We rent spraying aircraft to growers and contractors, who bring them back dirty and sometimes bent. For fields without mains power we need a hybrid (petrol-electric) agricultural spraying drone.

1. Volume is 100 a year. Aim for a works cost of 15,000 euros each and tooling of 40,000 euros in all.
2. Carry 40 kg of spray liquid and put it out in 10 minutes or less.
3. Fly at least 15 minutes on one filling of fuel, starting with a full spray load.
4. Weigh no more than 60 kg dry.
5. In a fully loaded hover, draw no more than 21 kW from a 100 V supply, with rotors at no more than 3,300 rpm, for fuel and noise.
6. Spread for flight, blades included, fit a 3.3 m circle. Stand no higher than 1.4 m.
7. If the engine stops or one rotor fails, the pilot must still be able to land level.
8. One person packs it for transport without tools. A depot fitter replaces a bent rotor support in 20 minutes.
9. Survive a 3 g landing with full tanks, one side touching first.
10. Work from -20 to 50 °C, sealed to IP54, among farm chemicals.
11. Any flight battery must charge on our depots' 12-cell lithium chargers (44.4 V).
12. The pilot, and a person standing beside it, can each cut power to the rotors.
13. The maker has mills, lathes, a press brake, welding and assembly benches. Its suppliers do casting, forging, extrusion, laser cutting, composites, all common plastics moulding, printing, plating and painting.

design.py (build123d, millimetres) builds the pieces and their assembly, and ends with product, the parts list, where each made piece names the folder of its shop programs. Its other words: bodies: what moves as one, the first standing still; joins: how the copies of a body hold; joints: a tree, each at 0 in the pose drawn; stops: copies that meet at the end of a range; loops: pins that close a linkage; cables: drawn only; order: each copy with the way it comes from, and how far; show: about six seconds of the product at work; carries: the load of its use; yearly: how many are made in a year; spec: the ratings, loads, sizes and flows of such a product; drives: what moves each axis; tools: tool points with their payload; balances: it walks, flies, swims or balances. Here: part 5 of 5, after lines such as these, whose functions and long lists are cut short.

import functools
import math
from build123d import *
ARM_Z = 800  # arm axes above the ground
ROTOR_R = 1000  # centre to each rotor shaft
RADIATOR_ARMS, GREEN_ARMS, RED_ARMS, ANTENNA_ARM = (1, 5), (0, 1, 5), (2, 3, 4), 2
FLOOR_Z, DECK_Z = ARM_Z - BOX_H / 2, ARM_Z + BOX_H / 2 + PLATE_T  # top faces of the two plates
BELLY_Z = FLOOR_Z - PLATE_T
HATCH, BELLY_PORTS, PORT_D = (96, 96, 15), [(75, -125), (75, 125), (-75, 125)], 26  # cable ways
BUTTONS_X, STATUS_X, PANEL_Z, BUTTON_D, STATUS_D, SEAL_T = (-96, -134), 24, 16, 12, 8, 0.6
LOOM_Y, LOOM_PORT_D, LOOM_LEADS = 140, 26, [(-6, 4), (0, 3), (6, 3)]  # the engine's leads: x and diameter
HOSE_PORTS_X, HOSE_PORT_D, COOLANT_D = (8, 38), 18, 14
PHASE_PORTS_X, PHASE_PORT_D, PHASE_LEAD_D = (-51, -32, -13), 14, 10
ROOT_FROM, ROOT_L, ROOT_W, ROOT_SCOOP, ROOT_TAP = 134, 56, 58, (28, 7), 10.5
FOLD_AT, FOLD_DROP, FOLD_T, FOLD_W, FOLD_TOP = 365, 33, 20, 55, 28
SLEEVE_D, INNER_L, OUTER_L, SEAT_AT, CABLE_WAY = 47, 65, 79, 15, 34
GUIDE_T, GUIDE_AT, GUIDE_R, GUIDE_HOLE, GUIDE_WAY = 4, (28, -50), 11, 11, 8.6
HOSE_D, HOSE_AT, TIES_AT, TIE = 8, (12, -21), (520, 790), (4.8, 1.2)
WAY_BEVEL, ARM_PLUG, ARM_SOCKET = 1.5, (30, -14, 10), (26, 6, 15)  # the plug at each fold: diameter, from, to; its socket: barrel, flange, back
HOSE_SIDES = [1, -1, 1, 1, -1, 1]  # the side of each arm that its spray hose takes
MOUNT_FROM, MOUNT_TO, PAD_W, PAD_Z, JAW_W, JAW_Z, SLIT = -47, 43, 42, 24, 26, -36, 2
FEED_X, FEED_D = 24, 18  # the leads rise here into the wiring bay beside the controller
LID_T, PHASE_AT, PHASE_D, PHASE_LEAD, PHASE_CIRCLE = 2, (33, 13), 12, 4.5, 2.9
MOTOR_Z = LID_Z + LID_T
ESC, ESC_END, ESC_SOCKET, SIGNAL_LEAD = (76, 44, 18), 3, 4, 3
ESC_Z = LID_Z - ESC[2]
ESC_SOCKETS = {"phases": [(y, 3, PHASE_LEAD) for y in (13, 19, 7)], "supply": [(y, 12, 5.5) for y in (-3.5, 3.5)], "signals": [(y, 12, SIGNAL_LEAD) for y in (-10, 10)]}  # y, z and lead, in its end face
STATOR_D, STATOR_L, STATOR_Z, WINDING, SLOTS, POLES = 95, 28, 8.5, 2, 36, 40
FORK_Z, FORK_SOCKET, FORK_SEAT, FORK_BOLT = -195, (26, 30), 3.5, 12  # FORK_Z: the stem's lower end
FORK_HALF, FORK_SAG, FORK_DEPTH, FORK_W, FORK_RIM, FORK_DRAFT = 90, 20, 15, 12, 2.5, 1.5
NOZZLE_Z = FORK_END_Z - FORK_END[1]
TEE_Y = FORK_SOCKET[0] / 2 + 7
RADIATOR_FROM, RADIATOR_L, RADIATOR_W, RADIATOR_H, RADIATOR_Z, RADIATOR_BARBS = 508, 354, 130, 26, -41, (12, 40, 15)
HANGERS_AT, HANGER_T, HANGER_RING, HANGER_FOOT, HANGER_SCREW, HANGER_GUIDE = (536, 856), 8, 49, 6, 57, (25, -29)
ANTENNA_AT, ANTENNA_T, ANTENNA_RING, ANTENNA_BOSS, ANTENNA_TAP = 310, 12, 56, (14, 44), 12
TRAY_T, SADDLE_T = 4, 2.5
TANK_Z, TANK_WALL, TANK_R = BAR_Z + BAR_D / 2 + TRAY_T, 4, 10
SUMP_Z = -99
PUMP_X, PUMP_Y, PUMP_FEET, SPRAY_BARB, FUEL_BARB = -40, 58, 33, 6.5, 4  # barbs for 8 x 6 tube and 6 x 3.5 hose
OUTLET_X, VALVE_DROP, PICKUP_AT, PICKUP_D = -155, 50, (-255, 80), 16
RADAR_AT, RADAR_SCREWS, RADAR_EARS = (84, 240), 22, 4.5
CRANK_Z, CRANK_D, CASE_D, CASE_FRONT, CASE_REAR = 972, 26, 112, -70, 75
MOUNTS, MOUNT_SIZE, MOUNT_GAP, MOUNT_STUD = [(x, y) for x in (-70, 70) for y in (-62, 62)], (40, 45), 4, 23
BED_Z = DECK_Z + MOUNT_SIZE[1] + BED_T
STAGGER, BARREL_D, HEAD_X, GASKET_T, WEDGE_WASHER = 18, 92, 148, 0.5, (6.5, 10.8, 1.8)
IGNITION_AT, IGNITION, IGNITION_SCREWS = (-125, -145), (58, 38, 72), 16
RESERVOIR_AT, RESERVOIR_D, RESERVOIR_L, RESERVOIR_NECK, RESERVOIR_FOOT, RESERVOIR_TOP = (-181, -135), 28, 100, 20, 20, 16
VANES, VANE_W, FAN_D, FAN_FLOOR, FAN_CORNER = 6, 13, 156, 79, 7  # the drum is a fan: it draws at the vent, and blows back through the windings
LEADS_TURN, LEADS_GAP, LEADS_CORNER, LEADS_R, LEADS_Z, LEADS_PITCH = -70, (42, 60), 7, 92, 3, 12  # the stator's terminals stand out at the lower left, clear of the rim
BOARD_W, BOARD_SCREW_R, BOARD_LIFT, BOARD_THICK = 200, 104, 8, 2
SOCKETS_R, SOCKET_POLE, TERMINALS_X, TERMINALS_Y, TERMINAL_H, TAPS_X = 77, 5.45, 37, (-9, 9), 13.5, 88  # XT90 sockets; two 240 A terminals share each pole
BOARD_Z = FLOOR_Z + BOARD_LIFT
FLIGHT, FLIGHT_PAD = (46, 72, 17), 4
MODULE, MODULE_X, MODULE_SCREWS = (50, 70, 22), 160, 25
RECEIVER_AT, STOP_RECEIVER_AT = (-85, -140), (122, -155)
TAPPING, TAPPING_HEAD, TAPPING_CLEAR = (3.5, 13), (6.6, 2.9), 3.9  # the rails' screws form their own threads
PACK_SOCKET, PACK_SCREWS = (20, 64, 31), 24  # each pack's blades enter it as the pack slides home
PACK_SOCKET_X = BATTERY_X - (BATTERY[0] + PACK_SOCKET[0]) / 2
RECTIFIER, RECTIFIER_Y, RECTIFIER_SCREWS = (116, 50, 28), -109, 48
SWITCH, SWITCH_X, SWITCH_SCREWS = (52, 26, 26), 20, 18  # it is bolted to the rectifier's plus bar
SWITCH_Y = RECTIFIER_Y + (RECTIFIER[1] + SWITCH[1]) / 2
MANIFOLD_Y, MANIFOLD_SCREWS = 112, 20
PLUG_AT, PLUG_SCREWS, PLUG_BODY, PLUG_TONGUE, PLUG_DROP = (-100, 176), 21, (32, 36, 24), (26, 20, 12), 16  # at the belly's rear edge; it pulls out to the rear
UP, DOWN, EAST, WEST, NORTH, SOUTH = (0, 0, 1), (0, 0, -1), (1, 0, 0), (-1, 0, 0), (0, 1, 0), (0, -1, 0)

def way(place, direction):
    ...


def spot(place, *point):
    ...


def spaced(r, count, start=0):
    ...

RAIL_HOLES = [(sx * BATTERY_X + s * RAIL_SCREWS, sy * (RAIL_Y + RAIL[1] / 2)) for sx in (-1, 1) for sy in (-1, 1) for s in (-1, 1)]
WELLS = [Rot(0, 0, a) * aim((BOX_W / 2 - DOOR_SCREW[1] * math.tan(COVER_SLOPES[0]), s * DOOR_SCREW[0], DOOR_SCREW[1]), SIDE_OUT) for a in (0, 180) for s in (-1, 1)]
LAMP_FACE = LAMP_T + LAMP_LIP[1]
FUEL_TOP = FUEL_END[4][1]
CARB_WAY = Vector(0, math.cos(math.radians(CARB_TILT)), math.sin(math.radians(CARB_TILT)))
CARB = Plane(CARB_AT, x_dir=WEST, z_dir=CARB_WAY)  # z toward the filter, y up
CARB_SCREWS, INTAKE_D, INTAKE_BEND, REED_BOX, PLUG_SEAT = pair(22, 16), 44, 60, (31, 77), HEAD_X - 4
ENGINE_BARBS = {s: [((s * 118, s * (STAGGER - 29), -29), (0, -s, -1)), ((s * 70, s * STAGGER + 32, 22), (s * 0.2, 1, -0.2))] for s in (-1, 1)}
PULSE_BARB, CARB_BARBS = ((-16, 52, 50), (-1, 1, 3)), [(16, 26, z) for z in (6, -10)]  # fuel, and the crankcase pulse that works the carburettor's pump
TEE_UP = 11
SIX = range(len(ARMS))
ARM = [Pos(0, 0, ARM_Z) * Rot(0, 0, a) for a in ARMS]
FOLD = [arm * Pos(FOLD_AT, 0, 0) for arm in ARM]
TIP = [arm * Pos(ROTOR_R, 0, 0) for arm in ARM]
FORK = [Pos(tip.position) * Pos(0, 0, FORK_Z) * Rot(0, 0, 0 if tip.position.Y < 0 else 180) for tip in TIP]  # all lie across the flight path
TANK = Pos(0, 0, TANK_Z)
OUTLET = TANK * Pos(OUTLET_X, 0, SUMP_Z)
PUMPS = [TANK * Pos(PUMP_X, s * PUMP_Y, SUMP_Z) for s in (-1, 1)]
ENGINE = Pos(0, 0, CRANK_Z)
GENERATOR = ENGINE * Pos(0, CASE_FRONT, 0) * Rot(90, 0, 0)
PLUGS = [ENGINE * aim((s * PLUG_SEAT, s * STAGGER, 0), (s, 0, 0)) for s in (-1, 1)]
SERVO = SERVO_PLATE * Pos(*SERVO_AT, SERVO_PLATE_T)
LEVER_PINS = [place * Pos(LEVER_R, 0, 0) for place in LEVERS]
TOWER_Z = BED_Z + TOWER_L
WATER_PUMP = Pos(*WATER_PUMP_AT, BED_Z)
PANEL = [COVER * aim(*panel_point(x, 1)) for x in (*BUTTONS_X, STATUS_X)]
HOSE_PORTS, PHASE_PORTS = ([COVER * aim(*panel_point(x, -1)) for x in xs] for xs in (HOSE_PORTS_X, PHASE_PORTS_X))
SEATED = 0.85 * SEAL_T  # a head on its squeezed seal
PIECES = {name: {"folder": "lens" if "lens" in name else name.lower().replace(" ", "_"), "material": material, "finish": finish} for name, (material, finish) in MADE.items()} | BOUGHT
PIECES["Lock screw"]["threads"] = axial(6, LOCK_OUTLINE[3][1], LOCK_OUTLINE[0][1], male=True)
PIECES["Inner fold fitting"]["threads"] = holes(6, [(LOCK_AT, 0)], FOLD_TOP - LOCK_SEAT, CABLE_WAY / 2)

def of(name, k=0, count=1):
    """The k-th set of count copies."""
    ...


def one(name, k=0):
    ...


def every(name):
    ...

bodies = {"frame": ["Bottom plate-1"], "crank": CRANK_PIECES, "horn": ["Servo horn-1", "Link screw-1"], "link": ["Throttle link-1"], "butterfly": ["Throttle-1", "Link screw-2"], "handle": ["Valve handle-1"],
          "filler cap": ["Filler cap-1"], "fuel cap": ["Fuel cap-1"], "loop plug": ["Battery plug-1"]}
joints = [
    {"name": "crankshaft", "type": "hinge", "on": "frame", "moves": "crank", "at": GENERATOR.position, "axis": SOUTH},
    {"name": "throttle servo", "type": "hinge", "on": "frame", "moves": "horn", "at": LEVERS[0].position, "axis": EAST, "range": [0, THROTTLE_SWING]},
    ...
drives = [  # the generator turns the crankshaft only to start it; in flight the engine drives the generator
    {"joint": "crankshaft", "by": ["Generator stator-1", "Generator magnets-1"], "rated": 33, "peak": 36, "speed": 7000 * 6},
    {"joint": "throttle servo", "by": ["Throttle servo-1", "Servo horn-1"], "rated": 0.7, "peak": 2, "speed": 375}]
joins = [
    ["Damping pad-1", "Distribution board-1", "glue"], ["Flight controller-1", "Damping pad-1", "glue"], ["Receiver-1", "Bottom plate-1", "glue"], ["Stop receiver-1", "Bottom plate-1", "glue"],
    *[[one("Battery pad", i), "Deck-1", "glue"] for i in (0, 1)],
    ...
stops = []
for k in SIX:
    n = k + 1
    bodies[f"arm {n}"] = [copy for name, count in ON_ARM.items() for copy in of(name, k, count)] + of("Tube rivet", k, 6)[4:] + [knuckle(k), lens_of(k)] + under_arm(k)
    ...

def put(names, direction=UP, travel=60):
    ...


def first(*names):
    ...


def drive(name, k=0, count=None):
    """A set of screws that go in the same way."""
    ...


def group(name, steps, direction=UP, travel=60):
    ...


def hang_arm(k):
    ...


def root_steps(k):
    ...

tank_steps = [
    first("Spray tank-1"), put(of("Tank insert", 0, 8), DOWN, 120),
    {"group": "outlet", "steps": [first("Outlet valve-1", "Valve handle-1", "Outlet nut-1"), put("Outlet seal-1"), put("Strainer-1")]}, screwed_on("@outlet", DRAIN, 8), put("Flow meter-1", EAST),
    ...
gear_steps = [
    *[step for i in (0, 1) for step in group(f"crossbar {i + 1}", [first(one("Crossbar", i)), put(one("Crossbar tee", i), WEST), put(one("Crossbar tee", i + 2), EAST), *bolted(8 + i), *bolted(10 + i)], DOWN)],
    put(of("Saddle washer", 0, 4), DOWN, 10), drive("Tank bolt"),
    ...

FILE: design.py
box_steps = [
    first("Bottom plate-1"), put(of("Belly grommet", 0, 3), UP, 8), *[step for k in SIX for step in group(f"root {k + 1}", root_steps(k))], drive("Root screw, thread lock"),
    put([*of("Plate spacer", 0, 4), *of("Board spacer", 0, 6), "Power module-1", "Engine controller-1", "Receiver-1", "Stop receiver-1"]), drive("Belly screw, thread lock"), drive("Standoff screw"),
    put([*of("Spray manifold", 0, 2), "Loop socket-1"], DOWN), drive("Floor screw"),
    put("Distribution board-1"), drive("Board screw"), put("Damping pad-1"), put("Flight controller-1")]
deck_steps = [
    first("Deck-1"), put("Hatch kerb-1", UP, 10), put([*of("Engine mount", 0, 4), "Rectifier-1", *of("Battery pad", 0, 2), "Rim tape-1"]), put([*of("Pack socket", 0, 2), *of("Pack rail", 0, 4), "Main switch-1"]),
    drive("Pack socket screw, thread lock"), put(of("Rail screw", 0, len(RAIL_HOLES)), DOWN, TAPPING[1] + 2), drive("Mount screw, thread lock"), drive("Rectifier screw, thread lock")]
PANEL_OUT = way(PANEL[0], UP)
cover_steps = [first("Cover-1"), put([*of("Button seal", 0, 2), "Lamp seal-1"], PANEL_OUT, 5), put([*of("Stop button", 0, 2), "Status lamp-1"], PANEL_OUT, 30), put([*of("Button nut", 0, 2), "Lamp nut-1"], -PANEL_OUT, 25),
               *[put(of("Well nut", i, 2), way(WELLS[2 * i], UP), 16) for i in (0, 1)],
               put([*of("Hose grommet", 0, 2), *of("Phase grommet", 0, 3)], way(HOSE_PORTS[0], UP), 8), put("Loom grommet-1", UP, 8)]
engine_steps = [
    first("Engine-1", "Crankshaft-1", "Trigger wheel-1"), put("Engine bed-1", DOWN), drive("Engine screw, thread lock"),
    put("Key-1", EAST, 12), put("Stator carrier-1", SOUTH, 100), drive("Carrier screw"), put("Generator stator-1", SOUTH, 100),
    *group("drum", [first("Generator drum-1"), put("Generator hub-1", NORTH, 70), drive("Drum screw"), put("Generator yoke-1", NORTH),
                    *[drive("Yoke screw", i, 1) for i in range(VANES)], put("Generator magnets-1", NORTH)], SOUTH, 100),
    put("Crank washer-1", SOUTH, 30), put("Crank nut-1", SOUTH, 25), put("Generator vent-1", SOUTH, 20), drive("Vent screw"),
    *[step for i in (0, 1) for step in (put(one("Spark plug", i), way(PLUGS[i], UP), 20), put(one("Plug cap", i), way(PLUGS[i], UP), 20), put(one("Stack gasket", i)), *group(f"stack {i + 1}", [
        first(one("Stack flange", i)), put(one("Exhaust stack", i)), put(one("Stack lip", i), UP, 10), put(one("Stack peg", 2 * i), EAST, 20), put(one("Stack peg", 2 * i + 1), WEST, 20)]))],
    put(of("Stack lock washer", 0, 4), UP, 5), drive("Stack screw"), put("Carburettor gasket-1", CARB_WAY),
    put(["Carburettor-1", "Throttle-1"], CARB_WAY), put(every("Carburettor screw"), CARB_WAY, 120), put("Air filter-1", CARB_WAY),
    put("Servo plate-1", EAST, 30), drive("Servo plate screw"), put("Throttle servo-1", EAST, 40), put(every("Servo screw"), EAST, 250), put("Servo horn-1", EAST, 20), put("Throttle link-1", EAST, 15), put(of("Link screw", 0, 2), EAST, 10),
    put([*of("Tower post", 0, 4), "Coolant pump-1"], UP, 10), drive("Bed screw"),
    *group("tower", [first("Tower plate-1"), put("Ignition unit-1", DOWN), drive("Tower screw", 0, 2), put("Coolant reservoir-1", DOWN), put("Reservoir nut-1"), put("Reservoir foot-1", DOWN), put("Reservoir cap-1")], UP, 150),
    put(every("Tower screw")[2:], UP, 12)]
order = [
    *tank_steps, *gear_steps, *group("centre box", box_steps), drive("Socket screw, thread lock"), put(of("Box wall", 0, 2)), *group("deck", deck_steps), drive("Deck screw, thread lock"),
    put(of("Cover spacer", 0, 4)), *group("cover", cover_steps, UP, 80), put(of("Cover seal", 0, 4), UP, 5), drive("Cover screw"), put(of("Mount boot", 0, 4), UP, 40),
    *group("power unit", engine_steps), put(of("Mount nut", 0, 4), UP, MOUNT_STUD),
    put("Antenna-1"), *[step for k in SIX for step in hang_arm(k)],
    put("Battery-1", WEST, 140), put("Battery-2", EAST, 140),
    *[step for i, out in enumerate((EAST, WEST)) for step in (
        *group(f"door {i + 1}", [first(one("Battery door", i)), put(one("Door foam", i), -Vector(out) - Vector(UP), 20)], out, 45), drive("Door screw", i, 2))],
    put("Battery plug-1", NORTH, 25)]

# ---------------------------------------------------------------- cables and hoses
# Rails
#   100 V bus, held at 96 V; 220 A in a hover with both tanks full, 460 A at peak: generator (230 A) > rectifier > main switch > two 16 mm2
#     leads a pole > distribution board. Two 12S packs in series (300 A lasting) float on the rectifier's bars through 16 mm2 leads, the
#     loop plug and a 400 A fuse. They start the engine, give the peaks, take up braking and load dumps, and land the aircraft if the
#     engine stops. The plug's leading contact charges the bus capacitor through a resistor. All that hangs on the bus bears 150 V.
#   12 V, 20 A and 5 V, 5 A: power module, fed from the board through a 5 A fuse.
#   7.4 V, 3 A: engine controller, from the 12 V rail, for the throttle servo.
#   5 V standby, 0.5 A: main switch, live once the loop plug is in; it feeds the enable loop and both receivers, whose contacts close that loop.
# Loads
#   rotor motors 1 to 6 (36 A, 77 A peak): a controller under each, through an 80 A fuse, an XT90 plug, two 6 mm2 leads and the plug at the
#     fold; speed by a CAN lead from the flight controller; sensorless, no brake; each feeds its arm's lamp with 12 V
#   spray pumps (5 A each): drivers in the power module; flow meter, fuel sender, radar, GNSS, receiver: inputs of the flight controller
#   throttle servo, ignition, coolant pump, Hall sensor, starter bridge: engine controller
#   stops: the first button, and from afar the receiver's kill channel and the hand-held radio stop, open the main switch by wire, and with it the whole board goes dead,
#     ignition too; the second button cuts only the ignition
# Each hose goes on over its barb under an ear clamp, or into its push-in fitting, and each lead has its plug or lug; they end at the face
def cable(d, finish, *way_points, bend=None):
    """Runs from corner to corner, rounded as far as the straights allow; a name hands it on to that body."""
    body, owners, points = "frame", [], []
    for item in way_points:
        if isinstance(item, str):
            body = item
        else:
            owners.append(body)
            points.append(Vector(item))
    runs = [b - a for a, b in zip(points, points[1:])]
    turns = [0, *[math.tan(math.radians(a.get_angle(b)) / 2) for a, b in zip(runs, runs[1:])], 0]
    room = [0.96 * run.length / max(a + b, 0.001) for run, a, b in zip(runs, turns, turns[1:])]
    through = [[owners[0], points[0], runs[0].normalized()]]
    for i in range(1, len(runs)):
        cut = turns[i] * min(bend or 5 * d, room[i - 1], room[i])
        through += [[owners[i], points[i] + run.normalized() * s * cut, run.normalized()] for run, s in ((runs[i - 1], -1), (runs[i], 1))]
    return {"d": d, "finish": finish, "through": [*through, [owners[-1], points[-1], runs[-1].normalized()]]}


def on(place, *points):
    return [spot(place, *point) for point in points]


def hose(d, finish, *way_points):
    return cable(d, finish, *way_points, bend=10 * d)


RED, DARK, BLUE, CLEAR_HOSE = "#c8262b rubber", "black rubber", "#2f7be0 rubber", "#cfd0c8 plastic"
BOARD_TOP, FLIGHT_TOP, MODULE_TOP = BOARD_Z + BOARD_THICK, BOARD_Z + BOARD_THICK + FLIGHT_PAD + FLIGHT[2], FLOOR_Z + MODULE[2]
FLIGHT_Z, LOOM_Z, ATTIC_Z, CRAWL_Z = FLIGHT_TOP - 4, DECK_Z - 12, DECK_Z + 18, BELLY_Z - 25  # levels: the flight controller's plugs, under the deck, under the cover, over the tanks
SNAKE, SNAKE_STEP = 13, 30  # the leads wind from side to side in the outer tubes, and are still slack when a fold has drawn them out
RECTIFIER_BACK, RECTIFIER_FRONT, SWITCH_BACK = RECTIFIER_Y + RECTIFIER[1] / 2, RECTIFIER_Y - RECTIFIER[1] / 2, SWITCH_Y + SWITCH[1] / 2
PACK_X = PACK_SOCKET_X - PACK_SOCKET[0] / 2


def to_fold(k, y, z):
    """From the root to the back of the socket at the fold."""
    return on(ARM[k], (ROOT_FROM + 10, y, z), (FOLD_AT - SEAT_AT - ARM_SOCKET[2], y, z))


def from_fold(k, y, z):
    """From the plug at the fold nearly to the arm's tip."""
    inside = [(x, y + SNAKE * (-1) ** i, z) for i, x in enumerate(range(FOLD_AT + 95, ROTOR_R - 60, SNAKE_STEP))]
    return [spot(FOLD[k], ARM_PLUG[2], y, z), f"arm {k + 1}", *on(ARM[k], (FOLD_AT + 70, y, z), *inside), spot(TIP[k], -45, y, z)]


def arm_cables(k):
    arm, plug_z, out = f"arm {k + 1}", BOARD_TOP + 5 - ARM_Z, way(ARM[k], EAST)
    flank = min(size / 2 / max(abs(part), 0.001) for size, part in zip(FLIGHT, (out.X, out.Y)))
    (can_y, z, thin), (lamp_y, _, _) = ESC_SOCKETS["signals"]
    rise, high = FEED_X + 3, ESC_Z + z
    return [
        *[lead for colour, (y, z, d) in zip((RED, DARK), ESC_SOCKETS["supply"]) for lead in (
            cable(d, colour, *on(ARM[k], *[(x, math.copysign(SOCKET_POLE, y), plug_z) for x in (SOCKETS_R, BOARD_W / 2 + 20)]), *to_fold(k, y, -3)),
            cable(d, colour, *from_fold(k, y, -3), *on(TIP[k], (FEED_X - 2, y, -3), (FEED_X - 2, y, ESC_Z + z), (ESC_END, y, ESC_Z + z)), bend=17))],
        cable(thin, DARK, spot(ARM[k], flank, 0, FLIGHT_Z - ARM_Z), *to_fold(k, 0, 4)),
        cable(thin, DARK, *from_fold(k, 0, 4), *on(TIP[k], (-15, -10, 0), (rise, -9, -6), (rise, -3, 12), (rise, -3, high), (ESC_END + 9, can_y, high), (ESC_END, can_y, high)), bend=12),
        cable(thin, DARK, arm, *on(TIP[k], (ESC_END, lamp_y, high), (ESC_END + 9, lamp_y, high), (rise, 3, high), (rise, 3, 20), (rise, 0, 0), (MOUNT_TO + LAMP_FACE, 0, 0)), bend=10),
        *[cable(d, DARK, arm, *on(TIP[k], (ESC_END, y, ESC_Z + z), (PHASE_AT[0] + dx, PHASE_AT[1] + dy, ESC_Z + z), (PHASE_AT[0] + dx, PHASE_AT[1] + dy, MOTOR_Z + STATOR_Z - WINDING)), bend=14)
          for (y, z, d), (dx, dy) in zip(ESC_SOCKETS["phases"], spaced(PHASE_CIRCLE, 3))]]


def spray_hoses(k):
    """From a manifold through the fold's guide, along the arm and down to both nozzles."""
    arm, out = f"arm {k + 1}", way(ARM[k], EAST)
    manifold = Vector(0, math.copysign(MANIFOLD_Y, out.Y), BELLY_Z - 16)
    side = HOSE_SIDES[k]
    y, guide_x, low = side * GUIDE_AT[0], FOLD_AT - FOLD_T, GUIDE_AT[1]
    port = Vector(math.copysign(MANIFOLD_SCREWS + 6, out.X), 0, 0) if abs(out.X) > 0.01 else out * 10
    (start, end), (across, under) = (HANGERS_AT, HANGER_GUIDE) if k in RADIATOR_ARMS else (TIES_AT, HOSE_AT)
    along = [(x, side * across, under) for x in (start - 45, end + 36)]
    inlet = FORK_BOLT + TEE_UP
    return [
        hose(8, CLEAR_HOSE, manifold + port, manifold + port + port.normalized() * 50, *on(ARM[k], (215, y / 5, low + 3), (guide_x - 50, y, low), (guide_x + 45, y, low)), arm, *on(ARM[k], *along),
             spot(TIP[k], -75, side * 30, -62), *on(FORK[k], (0, TEE_Y + 8, inlet + 75), (0, TEE_Y, inlet + 40), (0, TEE_Y, inlet + 20))),
        *[hose(8, CLEAR_HOSE, arm, *on(FORK[k], (s * 19, TEE_Y, inlet), (s * 36, TEE_Y, inlet), (s * FORK_HALF, 0, inlet - 2), (s * FORK_HALF, 0, NOZZLE_Z + 35))) for s in (-1, 1)]]


def pump_lines(s):
    pump, level = PUMPS[s > 0], TANK_Z + SUMP_Z - VALVE_DROP
    port_x, port_y = BELLY_PORTS[0][0], s * BELLY_PORTS[1][1]
    return [
        hose(8, CLEAR_HOSE, (OUTLET_X + 30, s * 24, level), (OUTLET_X + 30, s * PUMP_Y, level), spot(pump, -55, 0, -VALVE_DROP)),
        cable(8, DARK, *on(pump, (-25, 0, -74), (-25, 0, -106)), (0, s * 100, 352), (100, s * 128, 400), (180, s * 134, 490), (186, s * 134, CRAWL_Z - 4), (110, s * 75, CRAWL_Z - 5), (60, s * 45, CRAWL_Z - 5), (0, s * 55, BELLY_Z - 16),
             (0, s * (MANIFOLD_Y - 10), BELLY_Z - 16)),
        cable(5, DARK, *on(pump, (74, 0, -35), (100, 0, -35)), (110, s * 115, 425), (170, s * 142, 495), (170, s * 142, CRAWL_Z - 15), (port_x, port_y, CRAWL_Z - 8), (port_x, port_y, LOOM_Z - 4),
              (-60, s * 95, LOOM_Z - 4), (8 - MODULE_X, s * 20, LOOM_Z - 2), (8 - MODULE_X, s * 20, MODULE_TOP))]


def to_flight(port, dx, dy, x):
    """Up through a port in the belly to the flight controller."""
    px, py, s = port[0] + dx, port[1] + dy, math.copysign(1, port[1])
    return [(px, py, CRAWL_Z), (px, py, FLIGHT_Z), (x, s * 62, FLIGHT_Z), (x, s * FLIGHT[1] / 2, FLIGHT_Z)]


def to_engine(n, *onward):
    """The n-th lead of the engine's loom: from its controller through the hatch and up out of the cover."""
    (x, d), y = LOOM_LEADS[n], 5 * n + 12
    return cable(d, DARK, (MODULE_X, y, MODULE_TOP), (MODULE_X, y, LOOM_Z), (x + 20, y + 8, LOOM_Z), (x + 10, 42, ATTIC_Z), (x, LOOM_Y, ATTIC_Z), (x, LOOM_Y, BED_Z + 12), *onward, bend=12)


def from_panel(i, back, x):
    at, inward = spot(PANEL[i], 0, 0, SEATED - back), way(PANEL[i], DOWN)
    corner = at + inward * (at.Y - 156 - 3 * i)
    return [at, corner, (x, corner.Y, ATTIC_Z - 9), (x, 34, ATTIC_Z - 9)]


def generator_lead(i):
    """Between the tower's posts and round in a wide loop, in which the engine can shake, to the rectifier."""
    terminal = GENERATOR * Rot(0, 0, LEADS_TURN) * Pos((1 - i) * LEADS_PITCH, -LEADS_R, LEADS_Z)
    at, out, x, y, z = terminal.position, way(terminal, SOUTH), -118 - 11 * i, -250 - 11 * i, DECK_Z + PANEL_Z
    return cable(PHASE_LEAD_D, DARK, at, at + out * (x - at.X) / out.X, (x, -185, BED_Z + 10), (x, y, z), (PHASE_PORTS_X[i], y, z), (PHASE_PORTS_X[i], RECTIFIER_FRONT, z), bend=40)


def cylinder_barb(s, i, lead):
    at, along = ENGINE_BARBS[s][i]
    return on(ENGINE, *[Vector(at) + Vector(along).normalized() * n for n in (24, 24 + lead)])


def radiator_barb(k, side):
    """Along the arm past the fold, and into the radiator."""
    y, z = side * RADIATOR_BARBS[1], RADIATOR_Z + RADIATOR_BARBS[2]
    return [spot(ARM[k], FOLD_AT - 75, 1.3 * y, 0), f"arm {k + 1}", *on(ARM[k], (FOLD_AT + 55, 1.2 * y, 10), (RADIATOR_FROM - 42, y, z), (RADIATOR_FROM - 12, y, z))]


def from_radiator(k, side):
    beside, arm, *along = radiator_barb(k, side)
    return [arm, *along[::-1], "frame", beside]


HOSE_Z, FOOT, BARBS_Y, KILL_Z = DECK_Z + PANEL_Z, TOWER_Z - RESERVOIR_L - RESERVOIR_FOOT, RECTIFIER_FRONT - 18, ATTIC_Z - 9
cables = [
    *[c for k in SIX for c in arm_cables(k) + spray_hoses(k)], *pump_lines(-1), *pump_lines(1),
    # generator, rectifier, main switch, packs
    *[generator_lead(i) for i in range(3)],
    *[cable(8, colour, (x, start, DECK_Z + 9 + 9 * i), (x, y, DECK_Z + 9 + 9 * i), (x, y, BOARD_TOP + TERMINAL_H), bend=24)
      for colour, x, start in ((DARK, -TERMINALS_X, RECTIFIER_BACK), (RED, TERMINALS_X, SWITCH_BACK)) for i, y in enumerate(TERMINALS_Y)],
    cable(8, RED, (-PACK_X, 26, ATTIC_Z + 8), (PACK_X, 26, ATTIC_Z + 8)),
    cable(8, DARK, (PACK_X, 14, ATTIC_Z), (-18, 14, ATTIC_Z), (-18, RECTIFIER_BACK, ATTIC_Z), bend=27),
    *[cable(8, RED, *start, (PLUG_AT[0] + dx, PLUG_AT[1], LOOM_Z - 2), (PLUG_AT[0] + dx, PLUG_AT[1], BELLY_Z), bend=27) for dx, start in (
        (-5, [(-PACK_X, 14, ATTIC_Z), (-34, 14, ATTIC_Z), (-34, 38, LOOM_Z - 16), (-75, 72, LOOM_Z - 2)]), (5, [(-27, RECTIFIER_BACK, ATTIC_Z), (-27, -4, ATTIC_Z), (-22, 42, LOOM_Z - 6)]))],
    # supplies and signals in the box
    *[cable(3, colour, (s * TAPS_X, y, BOARD_TOP), (s * TAPS_X, y, LOOM_Z - 5), (s * (MODULE_X - 15), y, LOOM_Z - 5), (s * (MODULE_X - 15), y, MODULE_TOP)) for s in (-1, 1) for colour, y in ((RED, -2 * s), (DARK, 2 * s))],
    cable(4, DARK, (-MODULE_X, -10, MODULE_TOP), (-MODULE_X, -10, LOOM_Z), (0, -42, LOOM_Z), (MODULE_X, -10, LOOM_Z), (MODULE_X, -10, MODULE_TOP)),
    *[cable(3, DARK, (s * (MODULE_X - 12), 10, MODULE_TOP), (s * (MODULE_X - 12), 10, LOOM_Z + 3), (s * 12, 6, LOOM_Z + 3), (s * 12, 6, FLIGHT_TOP)) for s in (-1, 1)],
    cable(3, DARK, (MODULE_X + 10, -20, MODULE_TOP), (MODULE_X + 10, -20, LOOM_Z + 4), (0, -20, LOOM_Z + 4), (-10, -34, ATTIC_Z), (-10, RECTIFIER_BACK, ATTIC_Z)),
    cable(3, DARK, (*RECEIVER_AT, FLOOR_Z + 12), (*RECEIVER_AT, FLIGHT_Z + 2), (-16, -62, FLIGHT_Z + 2), (-16, -FLIGHT[1] / 2, FLIGHT_Z + 2)),
    cable(2, DARK, (RECEIVER_AT[0] + 12, RECEIVER_AT[1], FLOOR_Z + 12), (RECEIVER_AT[0] + 12, RECEIVER_AT[1], LOOM_Z), (0, -120, LOOM_Z), (BELLY_PORTS[0][0] - 6, BELLY_PORTS[0][1], LOOM_Z),
          (BELLY_PORTS[0][0] - 6, BELLY_PORTS[0][1], CRAWL_Z - 15)),  # the receiver's aerial hangs out of the box
    cable(3, DARK, (RECEIVER_AT[0] + 6, RECEIVER_AT[1], FLOOR_Z + 12), (RECEIVER_AT[0] + 6, RECEIVER_AT[1], LOOM_Z), (8, -70, LOOM_Z), (8, -26, LOOM_Z), (8, -26, KILL_Z), (8, SWITCH_BACK, KILL_Z)),
    cable(3, DARK, (*STOP_RECEIVER_AT, FLOOR_Z + 12), (*STOP_RECEIVER_AT, LOOM_Z - 8), (24, -70, LOOM_Z - 8), (24, -26, LOOM_Z - 8), (24, -26, KILL_Z), (24, SWITCH_BACK, KILL_Z)),
    cable(2, DARK, *[(STOP_RECEIVER_AT[0] - 12, STOP_RECEIVER_AT[1], z) for z in (FLOOR_Z + 12, LOOM_Z - 8)],
          *[(BELLY_PORTS[0][0], BELLY_PORTS[0][1] - 6, z) for z in (LOOM_Z - 8, CRAWL_Z - 15)]),  # the stop receiver's aerial
    cable(3, DARK, *from_panel(0, 22, -12), (16, -20, KILL_Z), (16, SWITCH_BACK, KILL_Z)),
    cable(3, DARK, *from_panel(1, 22, -17), (-17, 22, LOOM_Z - 2), (MODULE_X + 12, 0, LOOM_Z), (MODULE_X + 12, 0, MODULE_TOP)),
    cable(3, DARK, *from_panel(2, 18, -6), (-6, 22, LOOM_Z - 2), (-6, 22, FLIGHT_TOP)),
    cable(3, DARK, *on(ARM[ANTENNA_ARM], (ANTENNA_AT - 6, 0, 50), (ANTENNA_AT - 24, 0, 50), (280, 28, 14), (262, 24, CRAWL_Z + 10 - ARM_Z), (215, 22, CRAWL_Z + 10 - ARM_Z)), *to_flight(BELLY_PORTS[1], 0, -6, 16)),
    # sensors on the tanks
    cable(3, DARK, (RADAR_AT[0] + 32, RADAR_AT[1], TANK_Z - TRAY_T - 8), (166, RADAR_AT[1] - 30, TANK_Z - TRAY_T - 8), (166, 196, 620), (164, 140, CRAWL_Z - 18), *to_flight(BELLY_PORTS[1], 5, 6, 8)),

    cable(3, DARK, *on(OUTLET, (30, 0, -VALVE_DROP - 15), (30, 0, -VALVE_DROP - 32)), (10, 105, 362), (102, 122, 412), (171, 126, 495), (171, 126, CRAWL_Z - 12), *to_flight(BELLY_PORTS[1], -5, 6, 0)),
    cable(3, DARK, *on(TANK, (PICKUP_AT[0] + 12, PICKUP_AT[1], FUEL_TOP + 3), (PICKUP_AT[0] + 40, PICKUP_AT[1], FUEL_TOP + 6)), *to_flight(BELLY_PORTS[2], -4, 6, -15)),
    # engine
    to_engine(0, (-105, 105, BED_Z + 14), (-108, -60, BED_Z + 14), (-108, IGNITION_AT[1], BED_Z + 16), (-108, IGNITION_AT[1], TOWER_Z - IGNITION[2])),
    to_engine(1, *on(ENGINE, (-38, 115, -14), (-38, CASE_REAR, -14))),
    to_engine(2, *on(SERVO, (40, 0, -21), (10.1, 0, -21))),
    cable(3, RED, (MODULE_X - 8, -24, MODULE_TOP), (MODULE_X - 8, -24, LOOM_Z), (96, -24, LOOM_Z), *[(BELLY_PORTS[0][0] + 6, BELLY_PORTS[0][1], z) for z in (LOOM_Z, CRAWL_Z + 6)],
          (53, -208, CRAWL_Z + 10), (53, -208, BED_Z + 2), (62, -165, BED_Z + 8), (64, -80, BED_Z + 8), *on(WATER_PUMP, (0, 52, 26), (0, 28, 26))),
    hose(5, DARK, *on(ENGINE, (-135, -126, 60), (-135, -90, 60), (-188, -40, 60)), *on(ENGINE, (-PLUG_SEAT - 46, -STAGGER, 40), (-PLUG_SEAT - 46, -STAGGER, 9.5))),
    hose(5, DARK, *on(ENGINE, (-108, -126, 66), (-108, -60, 66), (120, -60, 64)), *on(ENGINE, (PLUG_SEAT + 46, STAGGER - 10, 52), (PLUG_SEAT + 46, STAGGER, 9.5))),
    # fuel
    hose(6, DARK, *on(TANK, (*PICKUP_AT, FUEL_TOP + 16), (*PICKUP_AT, FUEL_TOP + 45)), (-222, 76, ARM_Z), (-214, 80, 900), (-125, 105, 1090), *on(ENGINE * CARB.location, (70, 26, 6), (28, 26, 6))),
    hose(6, DARK, *on(ENGINE, *[Vector(PULSE_BARB[0]) + Vector(PULSE_BARB[1]).normalized() * n for n in (18, 55)]), *on(ENGINE * CARB.location, (60, -14, -10), (60, 26, -10), (28, 26, -10))),  # the crankcase's pulse
    # coolant: reservoir, pump, rectifier, right cylinder, left cylinder, right radiator, left radiator, reservoir
    hose(14, BLUE, (*RESERVOIR_AT, FOOT - 18), (*RESERVOIR_AT, FOOT - 41), (-184, -188, 904), (-110, -200, 905), *on(WATER_PUMP, (-125, -58, 20), (-60, -58, 20))),
    cable(14, BLUE, *on(WATER_PUMP, (40, -34, 36), (102, -34, 32)), (176, -262, 868), (HOSE_PORTS_X[1], -252, HOSE_Z), (HOSE_PORTS_X[1], BARBS_Y, HOSE_Z), bend=48),
    cable(14, BLUE, (HOSE_PORTS_X[0], BARBS_Y, HOSE_Z), (HOSE_PORTS_X[0], -252, HOSE_Z), (110, -240, 826), (212, -205, 868), (178, -102, 884), *cylinder_barb(1, 0, 38)[::-1], bend=48),
    hose(14, BLUE, *cylinder_barb(1, 1, 70), (48, 156, 903), (-48, 156, 903), *cylinder_barb(-1, 1, 105)[::-1]),
    hose(14, RED, *cylinder_barb(-1, 0, 46), (-118, 164, 882), (165, 164, 882), (170, -30, 882), (232, -70, 868), *radiator_barb(1, 1)),
    hose(14, RED, *from_radiator(1, -1), (228, -150, 868), (186, -70, 898), (186, 182, 884), (-186, 182, 884), (-190, -70, 896), (-240, -162, 850), *radiator_barb(5, 1)),
    hose(14, RED, (RESERVOIR_AT[0], RESERVOIR_AT[1] + 30, FOOT + 6), (RESERVOIR_AT[0], RESERVOIR_AT[1] + 86, FOOT + 6), (-262, -66, 935), (-244, -78, 845), *radiator_barb(5, -1)),
]

product = {
    "name": "Hybrid agricultural spraying drone, six rotors",
    "yearly": 100,
    "pieces": PIECES,
    "bodies": bodies,
    "joins": joins,
    "joints": joints,
    "stops": stops,
    "loops": [{"between": ["link", "butterfly"], "at": LEVER_PINS[1].position, "axis": EAST}],
    "drives": drives,
    "tools": [{"on": "Spray tank-1", "at": [0, 0, TANK_Z], "payload_kg": 40}],
    "balances": True,
    "cables": cables,
    "order": order,
    "carries": [{"on": ["Spray tank-1"], "newtons": 400}, {"on": ["Fuel tank-1"], "newtons": 60}],
    "show": [
        {"move": {"throttle servo": 20, "crankshaft": 720}, "seconds": 1},
        {"light": True, "seconds": 0.5},
        {"move": {"throttle servo": 70, "crankshaft": 3600, **{f"rotor {k + 1}": 1440 * (-1) ** k for k in SIX}}, "seconds": 4, "steady": True}],
    "spec": {"grams": 60000, "volts": 100, "watts": 21000, "ip": 54, "use": "aircraft, outdoor", "celsius": [-20, 50], "rpm": 3300,
             "flows": [{"of": "water", "bar": 0.03, "in": spot(OUTLET, 0, 0, -10), "out": spot(OUTLET, 22, 0, -VALVE_DROP), "open": {"outlet valve": 0}, "shut": {"outlet valve": 90}, "bore": 7}]},
}
